Secondary schools and colleges need a quadcopter that pupils assemble, program and repair themselves. It flies in dry sports halls, drifts into walls and is often landed badly. Pupils write code for a computer on board. The craft must hold its place without satellite signals, read markers on the floor and send live forward video. It is a 250-class craft, sold as a kit, 300 a year.

A motor must be changeable in class with hand tools and no soldering. The teacher must be able to stop all propellers from the handset and isolate the battery by hand.

It must take what the schools own:
- battery: three-cell, 11.1 V, 2,600 mAh, 107 x 35 x 24 mm, 205 g
- computer: 85 x 56 mm, holes on 79 x 50 mm, 5 V at 3 A
- downward-facing experiments: four M3 screws on 30.5 x 30.5 mm

Parts and labour should stay under 600 US dollars a kit, including tooling spread over the first year. The maker is a small school-equipment firm with laser cutting, printing, machining, sheet routing, bending and electronics assembly. Moulders, casters, stampers, extruders and finishers are within reach.

| Item | Target or limit |
|---|---|
| Storage space | 400 x 400 x 300 mm |
| Take-off mass with experiment | 1.3 kg at most |
| Experiment | 150 g, 36 x 36 x 40 mm |
| Total thrust | at least twice take-off weight |
| Flight without experiment, a fifth of charge left | at least 5 minutes |
| Blade tips to fixed parts beside them | at least 10 mm |
| Wall bump | 1 m/s, blades untouched |
| Sideways load on one foot | 10 N |
| Pull on battery plug | 60 N |
| Front camera aim | 5° down to 15° up |

The designer's answer:

**Fitting propellers round a computer**

At the 1.3 kg limit, twice the weight is 25.5 N, or 6.4 N a rotor. I look for 7 N. The 250 class puts the motors 250 mm apart on the diagonal, 176.8 mm along a side.

The computer's holes set the decks at 67 x 90 mm, and the lower deck lies at blade height. Its cut corner is 75.0 mm from a motor's axis. A 6 inch propeller, 76.2 mm in radius, would hit it. A 5 inch one, 63.5 mm, clears it by 11.5 mm. A 4 inch one has 0.64 of the disc area, so hovering takes about 1/√0.64 = 1.25 times the power.

For 9.9 N on four 5 inch discs, the ideal hover power is 9.9^1.5 / √(2 x 1.2 x 0.0507) = 89 W. At 40% overall efficiency that is 223 W, or 20 A. With a fifth left in the pack, 2.08 Ah / 20 A gives 6.2 minutes. The 4 inch propeller would give 5.0, with nothing left for the boards. So it is 5 inch, three blades, two of each hand so that the torques cancel.

The motors are bought 2205 outrunners of 2,300 rpm/V, driving directly. The torque constant is 9.55 / 2300 = 0.00415 N m/A. In hover each motor draws 5 A from the pack and, by estimate, needs 0.026 N m. I estimate 83 A in all at full thrust, so 21 A and 0.086 N m each. The motor gives 0.083 N m rated and 0.116 N m peak, so full thrust is for seconds. A clip under the lower bearing takes the 7 N pull on the shaft. Clockwise motors have left-hand threads, so drag tightens every propeller nut.

**Keeping walls away from the blades**

Four round hoops, one a propeller, would fit the same square. Each tier would need 4 x 510 = 2,040 mm of rail against 1,310 mm for one rounded square, so I take the square. It is 349 mm over the outside with rails 10 mm wide, which leaves 12.6 mm from blade tip to rail. One ring under the blades would let a desk edge in above it, so there are two, 39 mm apart, with the blades between them.

Each ring is four corners joined by bars. A broken corner is replaced alone, and no sheet is spent on an empty middle. The lower corners reach the arm tips by a spoke. They are 3 mm polycarbonate, which bends where acrylic would shatter.

A push of 10 N down on one corner, about the craft's own weight when it tips over, bends the spoke most at its screw, 64 mm in from the rail's outer edge. At the rails' width of 10 mm the spoke would see 10 x 64 / ((10 - 3.4) x 3² / 6) = 65 MPa there, against a handbook yield of about 60. So it is 16 mm wide, which brings 34 MPa.

**Arms that survive the pupils**

A one-piece cross would save screws, but one broken arm would scrap it. I bolt four arms onto a centre plate. Polycarbonate is too limber here, and carbon-fibre plate costs more and conducts beside open boards. I choose FR4 glass-epoxy, 3.2 mm thick. Our board line can drill and rout it as a bare board without copper, with the countersinks cut afterwards in a jig.

At the centre plate's edge the arm is 25 mm wide, and thrust bends it at 7 x 68 / (25 x 3.2² / 6) = 11 MPa, against a handbook 345 MPa. Strength is ample, but stiffness isn't. A rib on edge beneath, 3.2 x 13 mm, has a second moment of 586 mm⁴, against 55 for the flat arm where it is 20 mm wide. It also gives the leg a face to bolt to.

The rib is held by screws into square nuts in T-slots. With 10 N across the foot, 96 mm below the arm, the rib pries about its own edge. Two nuts share it: 10 x 96 / 1.6 / 2 = 300 N each. The ledges under a nut are (5.5 - 3.2) x 3.2 = 7.4 mm², so they bear 41 MPa. Tightening the screw to 0.25 N m clamps with 0.25 / (0.2 x 0.003) = 417 N, or 57 MPa, against a handbook 240 MPa edgewise. A single nut would have to hold 600 N, more than that clamp, and the joint would open. The nylon patch's drag comes off the tightening torque, of which 300 N needs 0.18 N m. The 3 mm polycarbonate leg sees about 22 MPa beside its lowest window, and the arm twists at about 15 MPa.

**What hangs below, what stands above**

On top of the tower, the pack's middle would be 104 mm higher than underneath. At 205 g of about 1,010 g, that lifts the centre of mass by 21 mm. It would also crowd the antennas. So the pack hangs under the centre plate and slides in from the tail between posts. Two straps hold it on a rubber pad.

A sensor plate hangs below the pack with the optical-flow sensor, the marker camera and the experiment's holes. From the floor the levels add up to the leg: 48.8 clear, 2 plate, 30 posts, 2 plate, 15 posts and 3.2 centre plate make 101 mm.

The speed controller and power board hang under the centre plate, with the flight controller on silicone grommets above. The 23 mm deck posts leave 5.4 mm over the stack screws' tips. The computer stands on the lower deck, the video transmitter and receiver on the upper. Both decks are one part.

The front camera turns between printed cheeks. Its hood meets the lower deck at 7.3° down and the centre plate at 20.6° up, so these are its stops. Wave springs hold the aim.

**83 amperes and many thin leads**

An XT60 plug is rated at 60 A, too little for full thrust, so the pack gets an XT90 and 12 AWG leads. The plug's flange is screwed to a holder under the tail, so a pull doesn't reach the solder. The main supply has no fuse, since one that blew would drop the craft. For the first switch-on after a build or repair, propellers off, the kit has a test lead with a 5 A blade fuse. The boards draw 3 A at most and one bare motor about 1 A, by estimate, so the motors are tried one at a time. Whether the fuse stands the capacitor's surge is to be tested. The thin branches each have a fuse. The computer and the flight controller have separate 5 V converters, so a short on the computer can't stop the flight controller.

Motor leads drop through a notch open at the arm's side and run under the arm to a plug tied to the rib. A motor comes off with four screws, one tie and its plug. Leads to the tower pass the lower deck's rear slot or are tied beneath it, too short to reach a blade.

**Making 300 a year**

There are seven polycarbonate shapes. If a mould costs 4,000 dollars, seven add 93 dollars a kit in the first year. Routing needs none, and asks only for flat parts and inside corners that a 2 mm cutter can leave. Posts are turned from 6 mm aluminium bar. The camera bracket and plug holder are printed in PETG. Machine screws lock by nylon patch or locknut, because liquid threadlocker crazes polycarbonate.

Assembly starts with ribs, arms, motors and legs on the centre plate. Then come the camera, the soldered board stack, the battery bay, the sensors and the tower. The guard follows, then the pack, then the propellers, and the battery plug goes in last. For programming and tests at the bench the propellers come off. With them on, the battery plug must stay out until every propeller nut is tight and the pupils are behind the net, or a motor could start in a pupil's hand.

**Check against the brief**

- Storage: met, 349 x 349 x 256 mm over guard and antenna.
- Mass: met. My sum of the pieces is about 1,010 g. With the experiment that is 1.16 kg.
- Experiment: met, on its own hole pattern with 48.8 mm to the floor.
- Thrust: 28 / 12.8 = 2.2 times the weight at the 1.3 kg limit, to be tested on a stand.
- Flight time: 5.7 minutes once 20 W for the boards is added, to be tested. At 35% efficiency it is 5.0, so there is little in hand. At 40%, 100 g of finger-proof mesh round the guard would also bring it to 5.0 by weight alone, before any loss of airflow, so I leave the mesh out. With the experiment, expect less than 5.
- Blade clearance: met, 11.5 mm at the lower deck, 12.6 mm at the guard.
- Wall bump: to be tested. At the 1.3 kg limit it brings 0.65 J, so the guard must average 52 N within 12.6 mm.
- Foot load: the stresses are met by the sums above. That the rib's joint stays shut isn't shown: the patch's drag must be measured, and the torque raised if it takes more than 0.07 N m. The leg's screws also pull 10 x 83 / 4.5 = 184 N between them. Even under one M2.5 head that is 17 MPa on the polycarbonate.
- Plug pull: 30 N on each of two screws that reach 7 mm into PETG, to be tested.
- Camera aim: met, 7.3° down and 20.6° up.
- Motor change: met. We supply spare motors with their plugs already soldered on.
- Schools' pack and computer: the computer fits. The pack fits its bay but not the craft's plug, which is a miss until each pack has been given an XT90. Our electronics line does that, not the school, since a live pack's leads can short and burn. The chargers then need an adapter, and who pays is a question to the buyer. So is the packs' current rating, which the brief doesn't give: full thrust needs 83 / 2.6 = 32C.
- Holding place, reading markers and live video: the sensors, camera and transmitter are there; to be tested in a hall.
- Stopping: the plug isolates the pack. The handset's stop is to be tested.
- Cost: not costed, so the 600 dollars aren't shown to be kept. Parts, labour and first-year tooling must be added up before release. Routed plates, bare-board FR4 and one deck for both levels serve it.

The weak spots stay open. A hand fits through the 39 mm between the rings, and the top is open, so this guard is for walls, not fingers. The craft may fly only behind a net, which the school must have, with the pupils standing more than an arm's length back from it. Only the teacher goes inside, to plug or unplug the pack with the motors stopped from the handset, and nobody lifts the craft until it is unplugged. The kit's instructions must demand all of this, and the buyer has yet to say whether every school has such a net. Without one, the guard needs the mesh, and the flight time a new sum. A downward push of about 18 N on one corner can still yield its spoke, so a hard fall on the guard may cost a corner. Drop tests must show whether the spoke has to be thicker.

The model that follows draws the pack with its XT90 already on. The schools' packs don't have it yet, and the model has no adapter for their chargers; both must be settled with the buyer before release.

design.py (build123d, millimetres) builds the pieces and their assembly, and ends with product, the parts list, where each made piece names the folder of its shop programs. Its other words: bodies: what moves as one, the first standing still; joins: how the copies of a body hold; joints: a tree, each at 0 in the pose drawn; holds_by: the pair that keeps a setting, or hand, or load; flexible: thin and springy; stops: copies that meet at the end of a range; cables: drawn only; order: each copy with the way it comes from, and how far; show: about six seconds of the product at work; in_place: wound, tied or threaded where it sits; yearly: how many are made in a year; spec: the ratings, loads, sizes and flows of such a product; drives: what moves each axis; tools: tool points with their payload; balances: it walks, flies, swims or balances. Part 1 of 3:

FILE: design.py
"""Programmable educational quadcopter, 250 class, with a two-tier guard. The nose points to -x."""
import math

from build123d import *


# Sheet and holes
THIN, THICK = 2, 3  # polycarbonate
LAMINATE = 3.2  # the frame's glass-epoxy, 1/8 inch board stock
M3_HOLE, M25_HOLE, M2_HOLE = 3.4, 2.9, 2.4
M3_SINK = 6.72  # ISO 10642 M3 head
TAB_SLOT = LAMINATE + 0.3
CUTTER_CORNER = 0.55  # inside corners that the small cutter leaves

# Frame. Along an arm, u runs outward and v across, anticlockwise.
MOTOR_U = 125
ARM_ANGLES = (45, 135, 225, 315)
ARM_W, ARM_ROOT, ARM_TIP = 20, 35, 177
ARM_ROOT_R, ARM_TIP_R = 5, 7
WAIST_R = 65  # the sweep from one arm into the next
PAD_R, PAD_BLEND = 15, 15
ROOT_SCREWS = [(47.5, 7.5), (47.5, -7.5)]
TIP_SCREW_U = 170
TIP_SLOT = (143, 165)
MOTOR_CROSS = 50  # turned so that a driver passes the leg on its way to every screw
MOTOR_HOLES = [(r * math.cos(math.radians(MOTOR_CROSS + 90 * k)), r * math.sin(math.radians(MOTOR_CROSS + 90 * k))) for k, r in enumerate((8, 9.5, 8, 9.5))]  # 16 x 19 motor cross
MOTOR_RELIEF = 8
PHASE_D, PHASE_V = 1.6, 10.8  # the leads drop past the arm under the motor
LEAD_NOTCH_U, LEAD_NOTCH_W = 124, 6  # open to the side, so that a motor comes off with its plug
PLATE_REACH = 57
TAIL_X, TAIL_W = 57, 30
FRONT_WINDOW = (-26, 0, 11, 14)  # x, y, length, width
SIDE_WINDOW = (0, 27, 18, 7)

# Rib and leg
LEG_H = 101
RIB_H, RIB_ROOT, RIB_TIP = 13, 34, 153
RIB_HEEL, RIB_HEEL_U = 2, (46, 52)  # deeper under the root's nut
RIB_TABS = ((47.5, 52), (146, 151))
RIB_ROOT_SCREW_U, RIB_LEG_SCREW_U = 40, (115, 135)  # into captive nuts
SQUARE_NUT, SQUARE_NUT_H = 5.5, 2.4
NUT_POCKET_W, NUT_POCKET_H, NUT_NECK = SQUARE_NUT + 0.2, 3.5, 3.2  # for the nut and the screw's tip
RIB_NUT_DROP = 4  # from the rib's edge to its nuts
TIE_U, TIE_W, TIE_T = (65, 76), 2.5, 0.9
MOTOR_PLUG_U, MOTOR_PLUG, MOTOR_PLUG_L, MOTOR_PLUG_DEPTH, MOTOR_SOCKET_L = 69, (11.5, 5.2), 12, 5, 9  # MR30; its mouth, section and lengths
LEG_FOOT_W, LEG_KNEE, LEG_FOOT_R = 18.5, 49, 5
LEG_CORNER = 1.1  # the cutter rounds the windows' corners
LEG_NOTCH, LEG_NOTCH_H = (111, 139), 9
LEG_SCREW_U, LEG_SCREW_Z = (98.5, 148), 92.5
LEG_WINDOW_AF, LEG_WINDOW_FIRST, LEG_WINDOW_STEP = 9.5, (122.5, 78.5), 10.5

# Guard
GUARD_HALF, RAIL_W, GUARD_R = 169.5, 10, 32
GUARD_POST_AT, BAR_SCREW_AT, RAIL_END = 84.5, 70, 8
GUARD_GAP = 39
SPOKE_END, SPOKE_W = 163, 16  # wider than the rails, for a push down on a corner

# Posts, decks and lower plates
POST_D, POST_THREAD, POST_CHAMFER = 6, 8, 0.3
DECK_POST_H, BATTERY_POST_H, SENSOR_POST_H = 23, 15, 30
DECK_POST_AT = (21.5, 21.5)
BATTERY_POST_AT = (14, 28)
SENSOR_POST_AT = (29, 24.5)  # Raspberry Pi pattern, 58 x 49
STACK_AT = (15.25, 15.25)  # flight stack pattern, 30.5 x 30.5
TOWER_AT = (25, 39.5)  # Orange Pi pattern, 50 x 79
TOWER_FOOT_H, TOWER_POST_H = 5, 25
TOWER_FOOT_STUD, TOWER_FOOT_SOCKET, TOWER_POST_STUD, TOWER_POST_SOCKET = 6, 4, 5, 8
TOWER_FLATS, TOWER_FLATS_H = 5, 5  # for a spanner
DECK_QUARTER = [(33.5, 37), (27, 45), (17.5, 45), (17.5, 35), (10, 28)]
DECK_SLOT_AT, DECK_SLOT_W, DECK_SLOT_LONG, DECK_SLOT_SHORT = 21.5, 3, 30, 20
BATTERY_PLATE_QUARTER = [(38.5, 23), (30, 32)]
STRAP_X, STRAP_W, STRAP_T, STRAP_LAP = 12, 15, 1, 19  # between the posts, where fingers reach them
SENSOR_PLATE, SENSOR_WINGS, SENSOR_PLATE_R = (87, 80), (58, 123), 10
MARKER_Y, MARKER_CAMERA_AT = 42, (14, 14)  # under the right wing; 28 x 28 module pattern
FLOW_X, FLOW_SCREW_AT = -36, 15  # under the nose
SENSOR_SCREWS = [(x * MARKER_CAMERA_AT[0], MARKER_Y + y * MARKER_CAMERA_AT[1]) for x in (1, -1) for y in (1, -1)] + [(FLOW_X, y * FLOW_SCREW_AT) for y in (1, -1)]
SENSOR_SLOT = (0, 35, 14, 5)

# Boards, battery and radios
PCB, STACK_BOARD, STACK_BOARD_R, STACK_HOLE = 1.6, 38, 3, 3.2
SPACER_H, LOCKNUT_H = 3, 4
DAMPER_D, DAMPER_NECK, DAMPER_FLANGE = 6, 4, 2
PAD_T, PHASE_PAD_X, PHASE_PAD_Y, SUPPLY_PAD_X = 0.2, (11, 7, 3), 17.5, 16  # the speed controller's solder pads
FEED_HOLE = 1.75  # for the power board's 16 AWG links
COMPUTER = (56, 85)
BATTERY, BATTERY_R, GRIP_T = (107, 35, 24), 5, 1
GRIP_PAD, GRIP_PAD_R = (70, 26), 4
PLUG, PLUG_PITCH, PLUG_BACK, PLUG_DEPTH, PLUG_GRIP = (21, 10.5), 11, 18.5, 11, 17  # XT90: section, poles and lengths
PLUG_FLANGE, PLUG_FLANGE_T, PLUG_SCREW_Y = (38, 14), 2.5, 15.5  # XT90E-M
PLUG_CUP_D, PLUG_CUP_L, PLUG_DROP, SUPPLY_D = 5.5, 4.5, 5.5, 4.5  # solder cups; the axis under the tail; 12 AWG
HOLDER_T, HOLDER_WEB, HOLDER_L, HOLDER_BOSS, HOLDER_R, HOLDER_PILOT = 4.5, 2.5, 29, (10, 8.8), 1.5, 2.3
HOLDER_SCREWS = [(32, 12), (32, -12)]
RADIO_AT, RADIO, RADIO_H = (-1, 2), (24, 22), 4.5
RADIO_SCREW_AT = (8, 8)  # 16 x 16 module pattern
SMA_Y, SMA_Z, SMA_END = -2, 5.5, 28
MAST_X, MAST_H = 46, 91
RECEIVER_AT = (-25, -27.5)
ANTENNA_REACH, TEE_HALF, TEE_WIRE = 80, 9, 9.5  # from the receiver's middle to the T; half its body; the bare wire
TEE_X, TEE_RISE, TEE_LEAD_D = RECEIVER_AT[0] - 0.5, 2.3, 1.2
ANTENNA_PAD, ANTENNA_PAD_Y = (4, 8, 2), 29  # keeps the antenna's lead out of the propellers
HEADER_AT, INFRARED_AT, WIFI_AT = (-24, -16), (-24, 25), (11, -37)
COMPUTER_POWER_Y, COMPUTER_SERIAL_Y = 9, 0.5  # USB-C; the three-pin serial header
PORTS_Y, USB_X, USB_Z, USB_A = 45, 13.75, (4, 11.5), (12.5, 5)  # the stacked pair of USB type A sockets
USB_PLUG = (15, 7.5, 11)  # its moulded body
CAPACITOR_X, CAPACITOR_DROP, CAPACITOR_D, CAPACITOR_L, CAPACITOR_PITCH = 21.5, 3, 8, 12, 3.5  # beneath the supply leads
CAPACITOR_TIE_X, HARNESS_TIE_X, HARNESS_TIE_H = 25.5, 5.5, 3

# Front camera
CAMERA_X, CAMERA_RISE = -39.5, 12
CAMERA_W, CAMERA_BACK, CAMERA_FRONT, LENS_D, LENS_TIP = 14, 7.5, -3, 12, -12
HOOD_W, HOOD_BACK, HOOD_NOSE_D, HOOD_TIP = 20, 8.5, 16, -10.5
CHEEK_T, BRACKET_FOOT_T, LEAD_IN = 2.4, 3, 0.4
BRACKET_CRADLE = [(-6, 2), (-4.5, 1.6), (-1.5, 1.6), (1.5, 0.5)]  # x and height, 0.3 clear of the tilting hood
BRACKET_BAR_X, BRACKET_BAR_W = -21, 4
HOOD_SEAM_X, HOOD_SEAM_W, HOOD_SEAM_DEPTH = -4.5, 0.6, 0.3
HOOD_HEEL = 1  # the chamfer under the hood's back
WAVE_WASHER_H = 0.5
CHEEK_INSIDE = HOOD_W / 2 + 0.1
CHEEK_OUTSIDE = CHEEK_INSIDE + CHEEK_T
BRACKET_SCREW_X, BRACKET_SCREW_Y = -25.5, 11.5
BRACKET_SCREWS = [(BRACKET_SCREW_X, BRACKET_SCREW_Y), (BRACKET_SCREW_X, -BRACKET_SCREW_Y)]

# Motor and propeller
BELL_D, MOTOR_H, SHAFT_TOP, BASE_H = 27.9, 16.5, 30, 3.5
STATOR_D, STATOR_Z, STATOR_H, TUBE_D = 22, 6.5, 5, 9.8
LEAD_TOP = 4
BEARING_Z, BEARING_H, CAP_H = (1.5, 8.5), 4, 2.6
HUB_D, HUB_H = 13, 6.6
PROP_NUT_H, PROP_NUT_THREAD = 5, 3.2  # an M5 locknut clamps each propeller
BLADE = [(5, 7.5, 38, 3.4), (11, 11, 33, 3.6), (19, 14.5, 29, 3.8), (30, 13, 25, 4), (42, 10, 22, 4.2), (53, 6.8, 19, 4.4), (60, 4.8, 17, 4.5), (63.5, 2.4, 16, 4.5)]  # radius, chord, pitch angle, height

# Levels
ARM_Z = LEG_H
MOTOR_Z = ARM_Z + LAMINATE
PLATE_Z = ARM_Z - LAMINATE
RIB_Z = ARM_Z - RIB_H
LOWER_RING_Z = ARM_Z - THICK
UPPER_RING_Z = ARM_Z + GUARD_GAP
DECK_Z = ARM_Z + DECK_POST_H
COMPUTER_Z = DECK_Z + THIN + TOWER_FOOT_H
TOP_DECK_Z = COMPUTER_Z + PCB + TOWER_POST_H
ROOF_Z = TOP_DECK_Z + THIN
CONTROLLER_Z = ARM_Z + LOCKNUT_H + DAMPER_FLANGE
ESC_Z = PLATE_Z - SPACER_H - PCB
POWER_Z = ESC_Z - SPACER_H - PCB
BATTERY_PLATE_Z = PLATE_Z - BATTERY_POST_H - THIN
BATTERY_Z = BATTERY_PLATE_Z - GRIP_T - BATTERY[2]
SENSOR_PLATE_Z = BATTERY_PLATE_Z - SENSOR_POST_H - THIN
CAMERA_Z = ARM_Z + CAMERA_RISE
PLUG_Z = PLATE_Z - PLUG_DROP
MOTOR_PLUG_Z = RIB_Z + MOTOR_PLUG[0] / 2
MOTOR_PLUG_V = (LAMINATE + MOTOR_PLUG[1]) / 2
PHASE_STEP = PHASE_D + 0.05
RIB_SCREWS = [(RIB_ROOT_SCREW_U, PLATE_Z)] + [(u, ARM_Z) for u in RIB_LEG_SCREW_U]  # u, and the rib's edge there

ON_FLOOR = (Align.CENTER, Align.CENTER, Align.MIN)
FLIP = Rot(180, 0, 0)


def corners(x, y):
    return [(x, y), (-x, y), (-x, -y), (x, -y)]


def from_quarter(points):
    """An outline that is symmetric about both axes."""
    half = points + [(-x, y) for x, y in reversed(points)]
    return half + [(-x, -y) for x, y in half]


def turned(u, v, angle):
    c, s = math.cos(math.radians(angle)), math.sin(math.radians(angle))
    return u * c - v * s, u * s + v * c


def on_arms(points):
    return [turned(u, v, angle) for angle in ARM_ANGLES for u, v in points]


def drill(points, d, top):
    with Locations(*[(x, y, top) for x, y in points]):
        Hole(d / 2)


def countersink(points, top):
    with Locations(*[(x, y, top) for x, y in points]):
        CounterSinkHole(M3_HOLE / 2, M3_SINK / 2, counter_sink_angle=90)


def block(x, y, z, mode=Mode.ADD):
    """A box between the limits x, y and z."""
    with Locations((sum(x) / 2, sum(y) / 2, sum(z) / 2)):
        Box(x[1] - x[0], y[1] - y[0], z[1] - z[0], mode=mode)


def rod(d, z0, z1, at=(0, 0), mode=Mode.ADD):
    with Locations((*at, z0)):
        Cylinder(d / 2, z1 - z0, align=ON_FLOOR, mode=mode)


def lathe_profile(points):
    """A half section (radius, height) to revolve about Z."""
    with BuildSketch(Plane.XZ) as section:
        Polygon(*points, align=None)
    return section.sketch


def lying_profile(points):
    """A half section (x, radius) to revolve about X."""
    with BuildSketch() as section:
        Polygon(*points, align=None)
    return section.sketch


# ---------------------------------------------------------------- frame
# Centre plate, arms and ribs are FR4 glass-epoxy, which bears a crash: bare boards under a white mask.

def make_centre_plate():
    waist = (ARM_W / 2 + WAIST_R) * math.sqrt(2)
    with BuildPart() as plate:
        with BuildSketch() as outline:
            Rectangle(2 * PLATE_REACH, 2 * PLATE_REACH, rotation=45)
            with PolarLocations(waist, 4):
                Circle(WAIST_R, mode=Mode.SUBTRACT)
            Rectangle(TAIL_X, TAIL_W, align=(Align.MIN, Align.CENTER))
            fillet([v for v in outline.vertices() if abs(v.Y) > 1], 3)
            for x, y, length, width in (FRONT_WINDOW, SIDE_WINDOW):
                with Locations((x, y)):
                    RectangleRounded(length, width, 2.5, mode=Mode.SUBTRACT)
            start, end = RIB_TABS[0]
            with PolarLocations((start + end) / 2, 4, ARM_ANGLES[0]):
                SlotCenterToCenter(end - start + 2 * CUTTER_CORNER, TAB_SLOT, mode=Mode.SUBTRACT)
        extrude(amount=LAMINATE)
        drill(on_arms(ROOT_SCREWS) + corners(*DECK_POST_AT) + corners(*STACK_AT), M3_HOLE, LAMINATE)
        drill(BRACKET_SCREWS, M25_HOLE, LAMINATE)
        countersink(on_arms([(RIB_ROOT_SCREW_U, 0)]) + corners(*BATTERY_POST_AT) + HOLDER_SCREWS, LAMINATE)
    return plate.part


def make_arm():
    blend = ARM_W / 2 + WAIST_R
    with BuildPart() as arm:
        with BuildSketch() as outline:
            with Locations((ARM_ROOT, 0)):
                Rectangle(blend - ARM_ROOT, 3 * ARM_W, align=(Align.MIN, Align.CENTER))
            with Locations((blend, blend), (blend, -blend)):
                Circle(WAIST_R, mode=Mode.SUBTRACT)
            with Locations((blend, 0)):
                Rectangle(ARM_TIP - blend, ARM_W, align=(Align.MIN, Align.CENTER))
            with Locations((MOTOR_U, 0)):
                Circle(PAD_R)
            fillet([v for v in outline.vertices() if abs(v.X - MOTOR_U) < PAD_R and abs(v.Y) > 1], PAD_BLEND)
            fillet(outline.vertices().group_by(Axis.X)[0], ARM_ROOT_R)
            fillet(outline.vertices().group_by(Axis.X)[-1], ARM_TIP_R)
            with Locations((sum(TIP_SLOT) / 2, 0)):
                SlotOverall(TIP_SLOT[1] - TIP_SLOT[0], TAB_SLOT, mode=Mode.SUBTRACT)
            with Locations((LEAD_NOTCH_U, PAD_R)):
                SlotCenterToCenter(2 * (PAD_R - PHASE_V), LEAD_NOTCH_W, rotation=90, mode=Mode.SUBTRACT)
            fillet([v for v in outline.vertices() if abs(v.X - LEAD_NOTCH_U) < LEAD_NOTCH_W / 2 + 0.1 and v.Y > PHASE_V + 1], 1)
        extrude(amount=LAMINATE)
        drill([(MOTOR_U, 0)], MOTOR_RELIEF, LAMINATE)
        drill([(MOTOR_U + u, v) for u, v in MOTOR_HOLES], M3_HOLE, LAMINATE)
        countersink(ROOT_SCREWS + [(u, 0) for u in (*RIB_LEG_SCREW_U, TIP_SCREW_U)], LAMINATE)
    return arm.part


def make_arm_rib():
    """Drawn flat: x is u, y the height above the floor.

    Two screws hold it at the leg, and share a push across the foot."""
    step, heel = PLATE_REACH + 1.5, RIB_Z - RIB_HEEL
    (a, b), (c, d) = RIB_TABS
    with BuildPart() as rib:
        with BuildSketch() as outline:
            Polygon((RIB_ROOT, heel), (RIB_HEEL_U[0], heel), (RIB_HEEL_U[1], RIB_Z), (RIB_TIP, RIB_Z), (RIB_TIP, ARM_Z), (d, ARM_Z), (d, MOTOR_Z - 0.2), (c, MOTOR_Z - 0.2), (c, ARM_Z),
                    (step, ARM_Z), (step, PLATE_Z), (b, PLATE_Z), (b, ARM_Z - 0.2), (a, ARM_Z - 0.2), (a, PLATE_Z), (RIB_ROOT, PLATE_Z), align=None)
            fillet(outline.vertices(), CUTTER_CORNER)
            for u, edge in RIB_SCREWS:  # T-slots, whose walls keep the square nuts from turning
                seat = edge - RIB_NUT_DROP
                with Locations((u, edge)):
                    Rectangle(NUT_NECK, 2 * RIB_NUT_DROP + NUT_POCKET_H, mode=Mode.SUBTRACT)
                with Locations((u, seat - NUT_POCKET_H / 2)):
                    RectangleRounded(NUT_POCKET_W, NUT_POCKET_H, CUTTER_CORNER, mode=Mode.SUBTRACT)
                with Locations((u, seat - CUTTER_CORNER)):
                    SlotCenterToCenter(SQUARE_NUT, 2 * CUTTER_CORNER, mode=Mode.SUBTRACT)
            with Locations(*[(u, ARM_Z) for u in TIE_U]):
                RectangleRounded(TIE_W + 2, 2 * (RIB_H - MOTOR_PLUG[0]), CUTTER_CORNER, mode=Mode.SUBTRACT)
        extrude(amount=LAMINATE)
        drill([(u, LEG_SCREW_Z) for u in LEG_SCREW_U], M25_HOLE, LAMINATE)
    return rib.part


def make_leg():
    """Drawn flat like the rib. The notch in its top edge clears the rib's nuts and lets the motor screws out."""
    heel = RIB_TIP - LEG_FOOT_W
    nose = heel - (LEG_H - LEG_KNEE)
    (inner, outer), floor = LEG_NOTCH, LEG_H - LEG_NOTCH_H
    with BuildPart() as leg:
        with BuildSketch() as outline:
            Polygon((heel, 0), (RIB_TIP, 0), (RIB_TIP, LEG_H), (outer, LEG_H), (outer, floor), (inner, floor), (inner, LEG_H), (nose, LEG_H), (heel, LEG_KNEE), align=None)
            fillet([v for v in outline.vertices() if v.Y > LEG_KNEE], LEG_CORNER)
            fillet([v for v in outline.vertices() if v.Y <= LEG_KNEE], LEG_FOOT_R)
        extrude(amount=THICK)
        with BuildSketch() as windows:
            with Locations(*[(LEG_WINDOW_FIRST[0] + k * LEG_WINDOW_STEP, LEG_WINDOW_FIRST[1] - k * LEG_WINDOW_STEP) for k in range(3)]):
                RegularPolygon(LEG_WINDOW_AF / 2, 6, major_radius=False, rotation=30)
            fillet(windows.vertices(), LEG_CORNER)
        extrude(amount=THICK, mode=Mode.SUBTRACT)
        drill([(u, LEG_SCREW_Z) for u in LEG_SCREW_U], M25_HOLE, THICK)
    return leg.part


# ---------------------------------------------------------------- guard

def corner_outline(spoke):
    """The quarter of a ring that lies toward +x +y; the lower ring's has a spoke to the arm."""
    end, outside = BAR_SCREW_AT - RAIL_END, 2 * GUARD_HALF + RAIL_W
    with BuildSketch() as outline:
        RectangleRounded(outside, outside, GUARD_R)
        RectangleRounded(outside - 2 * RAIL_W, outside - 2 * RAIL_W, GUARD_R - RAIL_W, mode=Mode.SUBTRACT)
        with Locations((end, end)):
            Rectangle(GUARD_HALF, GUARD_HALF, align=Align.MIN, mode=Mode.INTERSECT)
        fillet([v for v in outline.vertices() if min(v.X, v.Y) < end + 0.1], 2)
        if spoke:
            rail = GUARD_HALF * math.sqrt(2) - (GUARD_R - RAIL_W / 2) * (math.sqrt(2) - 1)
            with PolarLocations((SPOKE_END + rail) / 2, 1, 45):
                RectangleRounded(rail - SPOKE_END, SPOKE_W, 3)
            fillet([v for v in outline.vertices() if abs(v.X - v.Y) < SPOKE_W and math.hypot(v.X, v.Y) > rail - RAIL_W], 3)
    return outline.sketch


def corner_holes():
    """At each end, one for the bar and one for the post."""
    return [hole for at in (BAR_SCREW_AT, GUARD_POST_AT) for hole in ((GUARD_HALF, at), (at, GUARD_HALF))]


def make_upper_corner():
    with BuildPart() as corner:
        extrude(corner_outline(spoke=False), amount=THICK)
        drill(corner_holes(), M3_HOLE, THICK)
    return corner.part


def make_lower_corner():
    with BuildPart() as corner:
        extrude(corner_outline(spoke=True), amount=THICK)
        drill(corner_holes() + [turned(TIP_SCREW_U, 0, 45)], M3_HOLE, THICK)
    return corner.part


def make_guard_bar():
    with BuildPart() as bar:
        with BuildSketch():
            RectangleRounded(2 * (BAR_SCREW_AT + RAIL_END), RAIL_W, 2)
        extrude(amount=THIN)
        drill([(BAR_SCREW_AT, 0), (-BAR_SCREW_AT, 0)], M3_HOLE, THIN)
    return bar.part


def post(length):
    """A round post, drilled through and tapped M3 at both ends; the short battery post has one thread right through."""
    with BuildPart() as part:
        Cylinder(POST_D / 2, length, align=ON_FLOOR)
        chamfer(part.edges().filter_by(GeomType.CIRCLE), POST_CHAMFER)
        rod(2.5, 0, length, mode=Mode.SUBTRACT)
        rod(3, 0, POST_THREAD, mode=Mode.SUBTRACT)
        rod(3, length - POST_THREAD, length, mode=Mode.SUBTRACT)
    return part.part


def make_guard_post():
    return post(GUARD_GAP)


def make_deck_post():
    return post(DECK_POST_H)


def make_battery_post():
    return post(BATTERY_POST_H)


def make_sensor_post():
    return post(SENSOR_POST_H)


# ---------------------------------------------------------------- decks and lower plates

def make_deck():
    with BuildPart() as deck:
        with BuildSketch() as outline:
            Polygon(*from_quarter(DECK_QUARTER), align=None)
            fillet(outline.vertices(), 5)
            with Locations((0, DECK_SLOT_AT), (0, -DECK_SLOT_AT)):
                SlotOverall(DECK_SLOT_LONG, DECK_SLOT_W, mode=Mode.SUBTRACT)
            with Locations((DECK_SLOT_AT, 0), (-DECK_SLOT_AT, 0)):
                SlotOverall(DECK_SLOT_SHORT, DECK_SLOT_W, rotation=90, mode=Mode.SUBTRACT)
        extrude(amount=THIN)
        drill(corners(*DECK_POST_AT) + corners(*STACK_AT), M3_HOLE, THIN)
        drill(corners(*TOWER_AT), M25_HOLE, THIN)
        drill([(RADIO_AT[0] + x, RADIO_AT[1] + y) for x, y in corners(*RADIO_SCREW_AT)], M2_HOLE, THIN)
    return deck.part


def make_battery_plate():
    with BuildPart() as plate:
        with BuildSketch() as outline:
            Polygon(*from_quarter(BATTERY_PLATE_QUARTER), align=None)
            fillet(outline.vertices(), 7)
            with Locations(*corners(STRAP_X, (BATTERY[1] + STRAP_T) / 2)):
                SlotOverall(STRAP_W + 3, 2.4, mode=Mode.SUBTRACT)
        extrude(amount=THIN)
        drill(corners(*BATTERY_POST_AT) + corners(*SENSOR_POST_AT), M3_HOLE, THIN)
    return plate.part


def make_sensor_plate():
    """The middle of its underside is free for a payload, on the 30.5 x 30.5 stack pattern."""
    with BuildPart() as plate:
        with BuildSketch() as outline:
            RectangleRounded(*SENSOR_PLATE, SENSOR_PLATE_R)
            RectangleRounded(*SENSOR_WINGS, SENSOR_PLATE_R)
            fillet([v for v in outline.vertices() if abs(abs(v.X) - SENSOR_WINGS[0] / 2) < 0.1 and abs(v.Y) < SENSOR_PLATE[1] / 2 + 0.1], 4)
            with Locations(SENSOR_SLOT[:2]):
                SlotOverall(*SENSOR_SLOT[2:], mode=Mode.SUBTRACT)
        extrude(amount=THIN)
        drill(corners(*SENSOR_POST_AT) + corners(*STACK_AT), M3_HOLE, THIN)
        drill(SENSOR_SCREWS, M2_HOLE, THIN)
    return plate.part


def make_grip_pad():
    with BuildPart() as pad:
        with BuildSketch():
            RectangleRounded(*GRIP_PAD, GRIP_PAD_R)
        extrude(amount=GRIP_T)
    return pad.part


def make_plug_holder():
    """Two bosses for the power plug's flange, on a foot under the tail. The origin lies under the tail's end"""
    length, width = HOLDER_BOSS
    inside, front, cups = PLUG[0] / 2 + 0.2, -PLUG_BACK - HOLDER_R, (PLUG_PITCH + PLUG_CUP_D + 0.5) / 2
    outside, depth, ears = inside + width, 2 * PLUG_DROP, HOLDER_SCREWS[0][1] + 4
    with BuildPart() as holder:
        with BuildSketch() as foot:
            side = [(0, outside), (-length, outside), (front, ears), (-HOLDER_L, ears)]
            Polygon(*side, *[(x, -y) for x, y in reversed(side)], align=None)
            fillet(foot.vertices().group_by(Axis.X)[0], 4)
        extrude(amount=-HOLDER_T)
        for way in (1, -1):
            block((-length, 0), sorted((way * inside, way * outside)), (-depth, 0))
        with BuildSketch(Plane.XZ):  # gussets
            Polygon((front, -HOLDER_T), (-length, -depth), (-length, -HOLDER_T), align=None)
        extrude(amount=ears, both=True)
        with BuildSketch():  # the room for the plug
            RectangleRounded(-2 * front, 2 * inside, HOLDER_R)
        extrude(amount=-depth, mode=Mode.SUBTRACT)
        with BuildSketch(Plane.YZ):  # flared where it comes in
            side = [(inside, 3 * LEAD_IN - depth), (inside + LEAD_IN, -depth)]
            Polygon(*side, *[(-y, z) for y, z in reversed(side)], align=None)
        extrude(amount=front, dir=(1, 0, 0), mode=Mode.SUBTRACT)
        block((-HOLDER_L, 0), (-cups, cups), (-depth, -HOLDER_WEB), Mode.SUBTRACT)  # the way for its solder cups
        drill([(x - TAIL_X, y) for x, y in HOLDER_SCREWS], M3_HOLE, 0)
        with Locations(*[Pos(0, way * PLUG_SCREW_Y, -PLUG_DROP) * Rot(0, 90, 0) for way in (1, -1)]):
            Hole(HOLDER_PILOT / 2, length - 1.5)
    return holder.part


# ---------------------------------------------------------------- front camera

def make_camera_bracket():
    """Two cheeks on a cradle, each with a foot behind it; a bar ties the feet. The origin lies on the centre plate under the camera's pivot."""
    screw_x, screw_y = BRACKET_SCREW_X - CAMERA_X, BRACKET_SCREW_Y
    front, back, top, pad = -6, 3.5, CAMERA_RISE + 7, 3.5
    with BuildPart() as bracket:
        with BuildSketch(Plane.XZ) as cheek:
            Polygon((front, 0), (screw_x - 3, 0), (screw_x - 3, BRACKET_FOOT_T), (back, BRACKET_FOOT_T), (back, top), (front, top), align=None)
            fillet([v for v in cheek.vertices() if v.Y > top - 1 and v.X < 0], 7)
            fillet([v for v in cheek.vertices() if v.Y > top - 1 and v.X > back - 0.1], 2)
            fillet([v for v in cheek.vertices() if abs(v.Y - BRACKET_FOOT_T) < 0.1 and v.X < back + 0.1], 6)
            with Locations((0, CAMERA_RISE)):
                Circle(M2_HOLE / 2, mode=Mode.SUBTRACT)
        extrude(amount=CHEEK_OUTSIDE, both=True)
        with BuildSketch(Plane.YZ):  # the room for the hood, flared at the top
            side = [(CHEEK_INSIDE, 0), (CHEEK_INSIDE, top - 3 * LEAD_IN), (CHEEK_INSIDE + LEAD_IN, top)]
            Polygon(*side, *[(-y, z) for y, z in reversed(side)], align=None)
        extrude(amount=screw_x, both=True, mode=Mode.SUBTRACT)
        with BuildSketch():
            with Locations((screw_x, screw_y)):
                Circle(pad)
            with Locations((screw_x + 1, screw_y + pad)):
                RectangleRounded(2 * pad + 1, screw_y + pad - CHEEK_INSIDE, 1, align=Align.MAX)
            mirror(about=Plane.XZ)
            with Locations((BRACKET_BAR_X - CAMERA_X, 0)):
                RectangleRounded(BRACKET_BAR_W, 2 * screw_y, 1)
        extrude(amount=BRACKET_FOOT_T)
        with BuildSketch(Plane.XZ):
            Polygon((front, 0), (BRACKET_CRADLE[-1][0], 0), *reversed(BRACKET_CRADLE), align=None)
        extrude(amount=CHEEK_INSIDE, both=True)
        drill([(screw_x, screw_y), (screw_x, -screw_y)], M25_HOLE, BRACKET_FOOT_T)
    return bracket.part


def make_camera_hood():
    """Takes the camera from behind. The origin is the pivot."""
    wide, high = CAMERA_W + 0.2, CAMERA_W + 0.4  # the side screws close the play across
    with BuildPart() as hood:
        with BuildSketch(Plane.YZ.offset(HOOD_BACK)):
            RectangleRounded(HOOD_W, HOOD_W, 4.5)
        extrude(amount=-(HOOD_BACK + 1.5))
        for x, width, radius in ((-1.5, HOOD_W, 4.5), (-4.5, HOOD_W - 0.8, 6), (-7, HOOD_NOSE_D + 0.6, 8)):
            with BuildSketch(Plane.YZ.offset(x)):
                RectangleRounded(width, width, radius)
        loft()
        with BuildSketch(Plane.YZ.offset(HOOD_SEAM_X)):  # the seam round the nose
            Rectangle(HOOD_W, HOOD_W)
            RectangleRounded(HOOD_W - 0.8 - 2 * HOOD_SEAM_DEPTH, HOOD_W - 0.8 - 2 * HOOD_SEAM_DEPTH, 6 - HOOD_SEAM_DEPTH, mode=Mode.SUBTRACT)
        extrude(amount=HOOD_SEAM_W, mode=Mode.SUBTRACT)
        nose = HOOD_NOSE_D / 2
        revolve(lying_profile([(-7, 0), (-7, nose - 0.6), (-7.6, nose - 0.6), (-8.2, nose), (HOOD_TIP + 1, nose), (HOOD_TIP, nose - 0.7), (HOOD_TIP, 0)]), Axis.X)
        with BuildSketch(Plane.YZ.offset(HOOD_BACK)):
            RectangleRounded(wide, high, 1.5)
        extrude(amount=CAMERA_FRONT - HOOD_BACK, mode=Mode.SUBTRACT)
        chamfer(hood.faces().sort_by(Axis.X)[-1].inner_wires()[0].edges(), LEAD_IN)
        for x, size, radius in ((CAMERA_FRONT, (wide, high), 1.5), (CAMERA_FRONT - 3.6, (LENS_D + 0.4, LENS_D + 0.4), LENS_D / 2)):
            with BuildSketch(Plane.YZ.offset(x)):
                RectangleRounded(*size, radius)
        loft(mode=Mode.SUBTRACT)
        with BuildSketch(Plane.XZ):
            with Locations((HOOD_BACK, -HOOD_W / 2)):
                RegularPolygon(HOOD_HEEL, 4)
        extrude(amount=HOOD_W, both=True, mode=Mode.SUBTRACT)
        Cylinder(LENS_D / 2 + 0.3, 4 * HOOD_BACK, rotation=(0, 90, 0), mode=Mode.SUBTRACT)
        Cylinder(M2_HOLE / 2, 2 * HOOD_W, rotation=(90, 0, 0), mode=Mode.SUBTRACT)
    return hood.part


def make_camera():
    with BuildPart() as camera:
        with BuildSketch(Plane.YZ.offset(CAMERA_BACK)):
            RectangleRounded(CAMERA_W, CAMERA_W, 1.6)
        extrude(amount=CAMERA_FRONT - CAMERA_BACK)
        lens = LENS_D / 2
        revolve(lying_profile([(0, 0), (0, lens), (HOOD_TIP - 0.2, lens), (LENS_TIP + 0.4, lens), (LENS_TIP, lens - 0.4), (LENS_TIP, lens - 1.5), (LENS_TIP + 0.8, 3), (LENS_TIP + 0.2, 0)]), Axis.X)
        for side in (1, -1):
            with Locations((0, side * CAMERA_W / 2, 0)):
                Cylinder(1, 9, rotation=(90, 0, 0), mode=Mode.SUBTRACT)
    return camera.part


# ---------------------------------------------------------------- the maker's boards

def stack_board(hole=STACK_HOLE):
    with BuildPart() as board:
        with BuildSketch():
            RectangleRounded(STACK_BOARD, STACK_BOARD, STACK_BOARD_R)
        extrude(amount=PCB)
        drill(corners(*STACK_AT), hole, PCB)
    return board.part


def make_flight_controller():
    return stack_board(DAMPER_NECK)


def make_power_board():
    """Fitted with its parts downward; two holes lie under the speed controller's supply pads"""
    with BuildPart() as board:
        add(stack_board())
        drill([(SUPPLY_PAD_X, way * PLUG_PITCH / 2) for way in (1, -1)], FEED_HOLE, PCB)
    return board.part


# ---------------------------------------------------------------- motor (a bought unit) and propeller

def make_motor_base():
    with BuildPart() as base:
        with BuildSketch():
            for angle in (MOTOR_CROSS, MOTOR_CROSS + 90):
                Rectangle(BELL_D, 5.4, rotation=angle)
            Circle(BELL_D / 2 - 0.2, mode=Mode.INTERSECT)
            Circle(6.2)
        extrude(amount=BASE_H)
        revolve(lathe_profile([(12.9, 1.2), (13.3, 1.2), (BELL_D / 2, 2), (BELL_D / 2, BASE_H), (12.9, BASE_H)]), Axis.Z)
        rod(TUBE_D, BASE_H, BEARING_Z[1] + BEARING_H)
        rod(8, 0, BEARING_Z[0] + BEARING_H, mode=Mode.SUBTRACT)
        rod(8, BEARING_Z[1], MOTOR_H, mode=Mode.SUBTRACT)
        rod(6.6, 0, MOTOR_H, mode=Mode.SUBTRACT)
        drill(MOTOR_HOLES, 3, BASE_H)
    return base.part


def make_motor_stator():
    """Twelve teeth"""
    with BuildPart() as stator:
        with BuildSketch(Plane.XY.offset(STATOR_Z)):
            Circle(STATOR_D / 2)
            Circle(STATOR_D / 2 - 0.8, mode=Mode.SUBTRACT)
            with PolarLocations(STATOR_D / 2, 12, 15):
                Rectangle(3, 1.2, mode=Mode.SUBTRACT)
            with PolarLocations(8.2, 12):
                Rectangle(4.6, 1.5)
            Circle(6.2)
            Circle(TUBE_D / 2, mode=Mode.SUBTRACT)
        extrude(amount=STATOR_H)
    return stator.part


def make_motor_winding():
    """Twelve coils and the ring of their connections"""
    with BuildPart() as winding:
        for angle in range(0, 360, 30):
            with BuildSketch(Plane.YZ.rotated((0, 0, angle)).offset(6.6)):
                with Locations((0, STATOR_Z + STATOR_H / 2)):
                    SlotOverall(STATOR_H + 3, 3.3, rotation=90)
                    Rectangle(1.5, STATOR_H, mode=Mode.SUBTRACT)
            extrude(amount=3.4)
        revolve(lathe_profile([(7, STATOR_Z - 1.9), (9.5, STATOR_Z - 1.9), (9.5, STATOR_Z - 1), (7, STATOR_Z - 1)]), Axis.Z)
        block((-PHASE_D, PHASE_D), (7, PHASE_V + PHASE_D), (LEAD_TOP, STATOR_Z - 1.6))  # where the three leads are soldered
    return winding.part


def make_motor_bearing():
    """693ZZ, 3 x 8 x 4"""
    with BuildPart() as bearing:
        revolve(lathe_profile([(1.5, 0), (2.1, 0), (2.1, 0.3), (3.3, 0.3), (3.3, 0), (4, 0), (4, 4), (3.3, 4), (3.3, 3.7), (2.1, 3.7), (2.1, 4), (1.5, 4)]), Axis.Z)
    return bearing.part


def make_motor_bell():
    rim, skirt, shoulder = BELL_D / 2, BASE_H + 0.4, MOTOR_H - CAP_H
    with BuildPart() as bell:
        revolve(lathe_profile([(rim - 1, skirt), (rim, skirt), (rim, shoulder), (rim - 2, MOTOR_H - 0.6), (6.5, MOTOR_H - 0.3), (6.5, MOTOR_H), (2.5, MOTOR_H),
                               (2.5, shoulder), (5, shoulder), (6, shoulder + 0.6), (rim - 2.5, shoulder + 0.4), (rim - 1, shoulder - 0.8)]), Axis.Z)
        with BuildSketch(Plane.XY.offset(shoulder - 0.5)):  # cooling windows between six spokes
            with PolarLocations(9.3, 6):
                SlotOverall(6.5, 4, rotation=90)
        extrude(amount=4, mode=Mode.SUBTRACT)
    return bell.part


def make_motor_magnets():
    """Fourteen magnets in their bed of adhesive"""
    with BuildPart() as magnets:
        with BuildSketch(Plane.XY.offset(STATOR_Z - 0.5)):
            Circle(BELL_D / 2 - 1)
            Circle(STATOR_D / 2 + 0.2, mode=Mode.SUBTRACT)
            with PolarLocations(STATOR_D / 2, 14):
                Rectangle(3, 1, mode=Mode.SUBTRACT)
        extrude(amount=STATOR_H + 1)
    return magnets.part


def make_motor_shaft():
    """Pressed into the cap up to its collar"""
    groove, race, cap = BEARING_Z[0] - 0.65, BEARING_Z[1] + BEARING_H, MOTOR_H - CAP_H
    with BuildPart() as shaft:
        revolve(lathe_profile([(0, 0.2), (1.5, 0.2), (1.5, groove), (1.15, groove), (1.15, BEARING_Z[0]), (1.5, BEARING_Z[0]), (1.5, race), (2.1, race), (2.1, race + 0.4),
                               (3.5, race + 0.4), (3.5, cap), (2.51, cap), (2.51, MOTOR_H), (2.5, MOTOR_H), (2.5, SHAFT_TOP - 0.6), (1.9, SHAFT_TOP), (0, SHAFT_TOP)]), Axis.Z)
    return shaft.part


def make_motor_clip():
    """Retains the shaft under the lower bearing"""
    with BuildPart() as clip:
        with BuildSketch(Plane.XY.offset(BEARING_Z[0] - 0.6)):
            Circle(2.8)
            Circle(1.15, mode=Mode.SUBTRACT)
            Rectangle(3, 1.9, align=(Align.MIN, Align.CENTER), mode=Mode.SUBTRACT)
        extrude(amount=0.6)
    return clip.part


def propeller(hand):
    """5 x 4.3 inch, three blades; hand is 1 for anticlockwise from above."""
    with BuildPart() as blade:
        for radius, chord, pitch, height in BLADE:
            with BuildSketch(Plane.YZ.offset(radius)):
                with BuildLine(Location((0, height), hand * pitch)):
                    ThreePointArc((-chord / 2, 0), (0, 0.09 * chord + 0.3), (chord / 2, 0))
                    ThreePointArc((chord / 2, 0), (0, 0.02 * chord - 0.4), (-chord / 2, 0))
                make_face()
        loft()
    with BuildPart() as prop:
        Cylinder(HUB_D / 2, HUB_H, align=ON_FLOOR)
        with PolarLocations(0, 3):
            add(blade.part)
        rod(5.05, 0, HUB_H, mode=Mode.SUBTRACT)
    return prop.part


def make_clockwise_propeller():
    return propeller(-1)


def make_anticlockwise_propeller():
    return propeller(1)


# ---------------------------------------------------------------- bought electronics

def make_speed_controller():
    """Transistors on both faces, six motor pads along each side, and the two supply pads alone at the back"""
    with BuildPart() as esc:
        add(stack_board())
        with Locations((0, 0, PCB / 2)):
            with GridLocations(6.4, 4.4, 4, 6):
                Box(5, 3.4, PCB + 2.4)
        block((-STACK_BOARD / 2, -14.5), (-3, 5), (PCB, PCB + 2.8))  # signal socket
        with Locations(*[(x, y, PCB / 2) for along in PHASE_PAD_X for x, y in corners(along, PHASE_PAD_Y)]):
            Box(2.4, STACK_BOARD - 2 * PHASE_PAD_Y, PCB + 2 * PAD_T)
        with Locations(*[(SUPPLY_PAD_X, way * PLUG_PITCH / 2, PCB / 2) for way in (1, -1)]):
            Box(STACK_BOARD - 2 * SUPPLY_PAD_X, 8.5, PCB + 2 * PAD_T)
    return esc.part


def make_capacitor():
    """470 uF 25 V, along x; its sleeved legs rise to the speed controller's supply pads"""
    r, leg = CAPACITOR_D / 2, 0.4
    reach, rise = STACK_BOARD / 2 - 1.5 - CAPACITOR_X, ESC_Z - PAD_T - leg - PLUG_Z + CAPACITOR_DROP
    with BuildPart() as can:
        revolve(lying_profile([(0, 0), (0, r - 0.4), (0.4, r), (CAPACITOR_L - 0.4, r), (CAPACITOR_L, r - 0.4), (CAPACITOR_L, 0)]), Axis.X)
        for y in (CAPACITOR_PITCH / 2, -CAPACITOR_PITCH / 2):
            with BuildLine():
                FilletPolyline((1, y, 0), (-1.2, y, 0), (-1.2, y, rise), (reach, y, rise), radius=0.8)
            with BuildSketch(Plane.YZ.offset(1)):
                with Locations((y, 0)):
                    Circle(leg)
            sweep()
    return can.part


def keyed(section, x0, x1, inset=0):
    """The section of an XT or MR plug, two corners cut off, between x0 and x1."""
    w, h, cut = section[0] / 2 - inset, section[1] / 2 - inset, section[1] / 4
    with BuildSketch(Plane.YZ.offset(x0)) as outline:
        Polygon((-w, -h), (w - cut, -h), (w, cut - h), (w, h - cut), (w - cut, h), (-w, h), align=None)
    return extrude(outline.sketch, amount=x1 - x0, mode=Mode.PRIVATE)


def make_power_plug():
    """The origin lies on the back of its flange"""
    with BuildPart() as plug:
        with BuildSketch(Plane.YZ):
            RectangleRounded(*PLUG_FLANGE, 5)
            with GridLocations(2 * PLUG_SCREW_Y, 0, 2, 1):
                Circle(1.6, mode=Mode.SUBTRACT)
        extrude(amount=PLUG_FLANGE_T)
        add(keyed(PLUG, -PLUG_BACK, 0))
        add(keyed(PLUG, PLUG_FLANGE_T - PLUG_DEPTH, PLUG_FLANGE_T, 0.9), mode=Mode.SUBTRACT)
        with BuildSketch(Plane.YZ.offset(-PLUG_BACK)):
            with GridLocations(PLUG_PITCH, 0, 2, 1):
                Circle(PLUG_CUP_D / 2)
        extrude(amount=-PLUG_CUP_L)
    return plug.part


def make_battery_plug():
    """Its grip stands clear behind the tail"""
    with BuildPart() as plug:
        add(keyed(PLUG, PLUG_FLANGE_T - PLUG_DEPTH, PLUG_FLANGE_T, 0.89))
        add(keyed(PLUG, PLUG_FLANGE_T, PLUG_FLANGE_T + PLUG_GRIP))
    return plug.part


def make_motor_plug():
    """On the motor's leads; the origin lies in its mouth"""
    with BuildPart() as plug:
        add(keyed(MOTOR_PLUG, 0, MOTOR_PLUG_L))
        add(keyed(MOTOR_PLUG, 0, MOTOR_PLUG_DEPTH, 0.6), mode=Mode.SUBTRACT)
    return plug.part


def make_motor_socket():
    """On the speed controller's leads"""
    with BuildPart() as socket:
        add(keyed(MOTOR_PLUG, -MOTOR_SOCKET_L, 0))
        add(keyed(MOTOR_PLUG, 0, MOTOR_PLUG_DEPTH, 0.59))
    return socket.part


def make_battery():
    """Its balance lead is left off"""
    with BuildPart() as pack:
        Box(*BATTERY, align=ON_FLOOR)
        fillet(pack.edges(), BATTERY_R)
    return pack.part


def make_computer():
    with BuildPart() as board:
        with BuildSketch():
            RectangleRounded(*COMPUTER, 2)
        extrude(amount=PCB)
        drill(corners(*TOWER_AT), 3, PCB)
    return board.part


def make_computer_ports():
    """The shields of the network and USB sockets along the far end, and of HDMI and USB-C along the back."""
    with BuildPart() as ports:
        block((-12, 4), (24, PORTS_Y), (0, 13.5))
        block((-9.8, 1.8), (32, PORTS_Y), (2, 11), Mode.SUBTRACT)
        block((USB_X - 7.25, USB_X + 7.25), (27.5, PORTS_Y), (0, 15.5))
        with Locations(*[(USB_X, PORTS_Y, z) for z in USB_Z]):
            Box(USB_A[0], 18, USB_A[1], mode=Mode.SUBTRACT)
        block((-21, -14.5), (26, PORTS_Y), (0, 14))
        block((-20.3, -15.2), (36, PORTS_Y), (1, 13), Mode.SUBTRACT)
        block((17.5, 29), (-19, -4), (0, 6))
        block((22, 29), (-18.3, -4.7), (1, 5.3), Mode.SUBTRACT)
        for x, width, height, mode in ((21.5, 8.9, 3.2, Mode.ADD), (22.5, 8.3, 2.5, Mode.SUBTRACT)):
            with BuildSketch(Plane.YZ.offset(x)):
                with Locations((COMPUTER_POWER_Y, 1.6)):
                    RectangleRounded(width, height, 1)
            extrude(amount=29 - x, mode=mode)
    return ports.part


def make_computer_chips():
    """Processor, memory, button, Wi-Fi module, microphone, crystal, the serial header and the audio jack."""
    with BuildPart() as chips:
        block((-9, 6), (0, 15), (0, 1.6))
        block((-10, -1), (-15, -2), (0, 1.1))
        block((-14, -6), (-41.5, -38), (0, 2.5))
        block((16, 21), (-41, -36), (0, 3))
        rod(4, 0, 1.5, (-24, 10))
        block((-21, -19), (8.5, 11.5), (0, 1))
        block((25.5, 28), (COMPUTER_SERIAL_Y - 3.8, COMPUTER_SERIAL_Y + 3.8), (0, 2.9))
        block((17, 28.5), (-28, -22), (0, 5))
        with Locations((28.5, -25, 2.5)):
            Cylinder(1.75, 16, rotation=(0, 90, 0), mode=Mode.SUBTRACT)
    return chips.part


def make_computer_plug():
    """A right-angle USB-C plug on the 5 V lead"""
    with BuildPart() as plug:
        for x0, x1, width, height in ((22.5, 29.5, 8.32, 2.52), (29.5, 41.5, 10.5, 5)):
            with BuildSketch(Plane.YZ.offset(x0)):
                with Locations((COMPUTER_POWER_Y, 1.6)):
                    RectangleRounded(width, height, 1)
            extrude(amount=x1 - x0)
    return plug.part


def make_camera_plug():
    """A USB type A plug on the marker camera's lead, angled down. The origin lies in the socket's mouth"""
    width, length, height = USB_PLUG
    with BuildPart() as plug:
        with Locations((0, 0.5, 0)):
            Box(USB_A[0] + 0.02, 9, USB_A[1] + 0.02, align=(Align.CENTER, Align.MAX, Align.CENTER))
        with BuildSketch(Plane.XZ.offset(-0.5)):
            with Locations((0, 4 - height / 2)):
                RectangleRounded(width, height, 1.5)
        extrude(amount=-length)
    return plug.part


def make_computer_header():
    """2 x 13 pins at 2.54."""
    with BuildPart() as header:
        Box(5.08, 13 * 2.54, 2.5, align=ON_FLOOR)
        with GridLocations(2.54, 2.54, 2, 13):
            Box(0.64, 0.64, 8.5, align=ON_FLOOR)
    return header.part


def make_computer_sensor():
    """The infrared receiver in its white cap."""
    with BuildPart() as cap:
        Cylinder(2.6, 8, align=ON_FLOOR)
        fillet(cap.edges().sort_by(Axis.Z)[-1], 1.2)
    return cap.part


def make_wifi_antenna():
    """A sleeve dipole along x."""
    with BuildPart() as sleeve:
        revolve(lying_profile([(0, 0), (0, 2), (0.5, 2.5), (24, 2.5), (24.5, 1.2), (36, 1.2), (36, 0)]), Axis.X)
    return sleeve.part


def make_transmitter_case():
    with BuildPart() as case:
        with BuildSketch():
            RectangleRounded(*RADIO, 2)
        extrude(amount=RADIO_H)
        block((1 - RADIO[0] / 2, RADIO[0] / 2), (1 - RADIO[1] / 2, RADIO[1] / 2 - 1), (RADIO_H - 1, RADIO_H), Mode.SUBTRACT)
        drill(corners(*RADIO_SCREW_AT), 2, RADIO_H)
    return case.part


def make_transmitter_board():
    with BuildPart() as board:
        block((1 - RADIO[0] / 2, RADIO[0] / 2), (1 - RADIO[1] / 2, RADIO[1] / 2 - 1), (0, 1))
        for x, y, length, width, height in ((-9, 5.5, 2.5, 8, 2), (-1, 6, 7, 3, 1), (-3, 0, 4, 4, 0.8), (4, 2, 3, 5, 1.2), (-8, -5, 3, 3, 0.8), (-2, -6.5, 4, 3, 1.5), (8, 8, 6, 3.5, 2.6)):
            with Locations((x, y, 1)):
                Box(length, width, height, align=ON_FLOOR)
    return board.part

def make_antenna_socket():
    """SMA jack, 1/4-36, along x."""
    edge = RADIO_AT[0] + RADIO[0] / 2
    with BuildPart() as jack:
        block((edge - 6, edge), (-3.2, 3.2), (RADIO_H - SMA_Z, 2))
        block((edge, edge + 2), (-3.6, 3.6), (-3.6, 3.6))
        revolve(lying_profile([(edge + 2, 0), (edge + 2, 3.175), (SMA_END, 3.175), (SMA_END, 0)]), Axis.X)
    return jack.part


def make_mast_antenna():
    """A whip folded upright; the origin lies on the socket's axis. Its friction hinge and its nut are one solid with it"""
    start = SMA_END - 6
    with BuildPart() as mast:
        revolve(lying_profile([(start, 3.175), (start, 4.4), (start + 0.6, 5), (start + 12, 5), (start + 12.5, 4.5), (MAST_X, 4.5), (MAST_X, 0), (SMA_END, 0), (SMA_END, 3.175)]), Axis.X)
        with BuildPart(mode=Mode.PRIVATE) as whip:
            revolve(lathe_profile([(0, -5), (3.8, -5), (5, -3.8), (5, 12), (4.7, 12.5), (5, 13), (4.3, MAST_H - 3), (3.2, MAST_H - 0.8), (1.5, MAST_H), (0, MAST_H)]), Axis.Z)
        with Locations((MAST_X, 0, 0)):
            add(whip.part)
    return mast.part


def make_receiver():
    with BuildPart() as receiver:
        with BuildSketch():
            RectangleRounded(10.5, 14, 1)
        extrude(amount=2.2)
        block((-3, 2), (-3, 2), (2.2, 3))
        block((-2, 1), (4, 7), (2.2, 3.2))
    return receiver.part


def make_receiver_antenna():
    """The stiff coaxial lead and the moulded T."""
    with BuildPart() as tee:
        with Locations((0, 7, 0)):
            Cylinder(TEE_LEAD_D / 2, ANTENNA_REACH - 7, rotation=(-90, 0, 0), align=ON_FLOOR)
        with BuildSketch() as body:
            with Locations((0, ANTENNA_REACH)):
                Polygon((-TEE_HALF, 2), (-TEE_HALF, -2), (-4, -4), (-2, -8), (2, -8), (4, -4), (TEE_HALF, -2), (TEE_HALF, 2), (4, 3.5), (-4, 3.5), align=None)
            fillet(body.vertices(), 1.5)
        extrude(amount=2, both=True)
    return tee.part


def make_antenna_pad():
    """The lead is pressed into it."""
    with BuildPart() as pad:
        Box(*ANTENNA_PAD, align=ON_FLOOR)
        with Locations((0, 0, TEE_RISE)):
            Cylinder(TEE_LEAD_D / 2, ANTENNA_PAD[1], rotation=(90, 0, 0), mode=Mode.SUBTRACT)
    return pad.part


def make_antenna_wire():
    with BuildPart() as wire:
        Cylinder(0.7, TEE_WIRE, rotation=(0, 90, 0), align=ON_FLOOR)
    return wire.part


def make_antenna_tip():
    with BuildPart() as tip:
        Cylinder(2.1, 8, rotation=(0, 90, 0), align=ON_FLOOR)
        fillet(tip.edges().filter_by(GeomType.CIRCLE), 1.5)
    return tip.part


def hanging_module(size, screws):
    """A board 4 below its mounting face, on M2 threaded bosses."""
    with BuildPart() as module:
        with BuildSketch(Plane.XY.offset(-5.2)):
            RectangleRounded(*size, 2)
        extrude(amount=1.2)
        for at in screws:
            rod(3.8, -4, 0, at)
            rod(2, -5.2, 0, at, Mode.SUBTRACT)
    return module.part


def make_marker_camera():
    """Looks down at the floor markers"""
    with BuildPart() as camera:
        add(hanging_module((32, 32), corners(*MARKER_CAMERA_AT)))
        block((-7, 7), (-7, 7), (-9, -5.2))
        rod(12, -16, -9)
        block((-1, 7), (0, 5), (-4, -1))
    return camera.part


def make_flow_sensor():
    """Optical-flow lens and laser rangefinder"""
    with BuildPart() as sensor:
        add(hanging_module((36, 12), [(FLOW_SCREW_AT, 0), (-FLOW_SCREW_AT, 0)]))
        rod(7, -8.5, -5.2, (-4, 0))
        block((4, 9), (-1.2, 1.2), (-6.2, -5.2))
        block((-6, 0), (-6, -2), (-4, -1))
    return sensor.part


# ---------------------------------------------------------------- standard parts

def hex_socket(across, top, depth):
    with BuildSketch(Plane.XY.offset(top - depth)) as socket:
        RegularPolygon(across / 2, 6, major_radius=False)
    return extrude(socket.sketch, amount=depth + 1, mode=Mode.PRIVATE)


def countersunk_screw(length):
    """ISO 10642 M3."""
    with BuildPart() as screw:
        revolve(lathe_profile([(0, -length), (1.2, -length), (1.5, 0.3 - length), (1.5, -1.86), (M3_SINK / 2, 0), (0, 0)]), Axis.Z)
        add(hex_socket(2, 0, 1.3), mode=Mode.SUBTRACT)
    return screw.part


def dome_screw(d, length):
    """ISO 7380 button head; at M2, ISO 7045 pan head."""
    head, height, key = {3: (5.7, 1.65, 2), 2.5: (4.7, 1.4, 1.5), 2: (4, 1.6, 1.3)}[d]
    with BuildPart() as screw:
        with BuildSketch(Plane.XZ):
            with BuildLine():
                Polyline((0.2 * head, height), (0, height), (0, -length), (0.38 * d, -length), (d / 2, 0.12 * d - length), (d / 2, 0), (head / 2, 0), (head / 2, 0.15 * height))
                ThreePointArc((head / 2, 0.15 * height), (0.38 * head, 0.68 * height), (0.2 * head, height))
            make_face()
        revolve(axis=Axis.Z)
        add(hex_socket(key, height, 0.65 * height), mode=Mode.SUBTRACT)
    return screw.part


def make_plug_screw():
    """Pan-head tapping screw, 2.9 x 9.5."""
    with BuildPart() as screw:
        revolve(lathe_profile([(0, -9.5), (0.3, -9.5), (1.45, -7.2), (1.45, 0), (2.75, 0), (2.75, 1.4), (1.8, 2.4), (0, 2.4)]), Axis.Z)
        for angle in (0, 90):
            with Locations(Pos(0, 0, 2.4) * Rot(0, 0, angle)):
                Box(3, 0.7, 3, mode=Mode.SUBTRACT)
    return screw.part


def make_rib_nut():
    with BuildPart() as square:
        Box(SQUARE_NUT, SQUARE_NUT, SQUARE_NUT_H, align=ON_FLOOR)
        rod(3, 0, SQUARE_NUT_H, mode=Mode.SUBTRACT)
    return square.part


def nut(d, across, height, collar):
    """ISO 10511 nylon-insert locknut."""
    with BuildPart() as part:
        with BuildSketch():
            RegularPolygon(across / 2, 6, major_radius=False)
        extrude(amount=height)
        flat, edge = across / 2 - 0.02, across / 10
        revolve(lathe_profile([(0, 0), (flat, 0), (flat + edge, 0.6 * edge), (flat + edge, height - 0.6 * edge), (flat, height), (0, height)]), Axis.Z, mode=Mode.INTERSECT)
        revolve(lathe_profile([(0, height), (0.47 * across, height), (0.47 * across, height + 0.6 * collar), (0.4 * across, height + collar), (0, height + collar)]), Axis.Z)
        rod(d, 0, height + collar, mode=Mode.SUBTRACT)
    return part.part


def make_camera_washer():
    """A light wave spring, drawn flat at its fitted height"""
    with BuildPart() as washer:
        rod(5, 0, WAVE_WASHER_H)
        rod(2.2, 0, WAVE_WASHER_H, mode=Mode.SUBTRACT)
    return washer.part


def standoff(height, socket, stud):
    """A round M2.5 male-female standoff, the stud downward, with two spanner flats at its top."""
    with BuildPart() as part:
        rod(POST_D, 0, height)
        chamfer(part.edges().filter_by(GeomType.CIRCLE), POST_CHAMFER)
        with Locations(*[(way * (TOWER_FLATS + POST_D) / 2, 0, height - TOWER_FLATS_H) for way in (1, -1)]):
            Box(POST_D, POST_D, TOWER_FLATS_H, align=ON_FLOOR, mode=Mode.SUBTRACT)
        rod(2.5, -stud, 0)
        rod(2.5, height - socket, height, mode=Mode.SUBTRACT)
    return part.part


def make_tower_foot():
    return standoff(TOWER_FOOT_H, TOWER_FOOT_SOCKET, TOWER_FOOT_STUD)


def make_tower_post():
    return standoff(TOWER_POST_H, TOWER_POST_SOCKET, TOWER_POST_STUD)


def make_damper():
    """A grommet in the flight controller's hole, drawn as squeezed; the steel stack screw passes through it and takes the nut's torque"""
    bore, neck, rim, top = 1.55, DAMPER_NECK / 2, DAMPER_D / 2, PCB + DAMPER_FLANGE
    with BuildPart() as grommet:
        revolve(lathe_profile([(bore, -DAMPER_FLANGE), (rim - 0.4, -DAMPER_FLANGE), (rim, 0.4 - DAMPER_FLANGE), (rim, 0), (neck, 0), (neck, PCB), (rim, PCB), (rim, top - 0.4), (rim - 0.4, top), (bore, top)]), Axis.Z)
    return grommet.part


def make_stack_spacer():
    """Tapped, so that each pair of boards is fast before the next goes on"""
    with BuildPart() as spacer:
        with BuildSketch():
            RegularPolygon(2.75, 6, major_radius=False)
            Circle(1.5, mode=Mode.SUBTRACT)
        extrude(amount=SPACER_H)
    return spacer.part


def band(y, z, width, thickness, radii=(0.01, 0.01)):
    """A closed band round the room between the limits y and z, across x; radii: its lower and upper inside corners."""
    with BuildPart() as loop:
        for grow, mode in ((thickness, Mode.ADD), (0, Mode.SUBTRACT)):
            with BuildSketch(Plane.YZ) as room:
                with Locations((sum(y) / 2, sum(z) / 2)):
                    Rectangle(y[1] - y[0] + 2 * grow, z[1] - z[0] + 2 * grow)
                fillet(room.vertices().group_by(Axis.Y)[0], radii[0] + grow)
                fillet(room.vertices().group_by(Axis.Y)[-1], radii[1] + grow)
            extrude(amount=width / 2, both=True, mode=mode)
    return loop.part


def make_lead_tie():
    """Round the rib and one half of the motor's plug"""
    return band((-LAMINATE / 2, LAMINATE / 2 + MOTOR_PLUG[1]), (RIB_Z, RIB_Z + MOTOR_PLUG[0]), TIE_W, TIE_T, (0.1, 0.1))
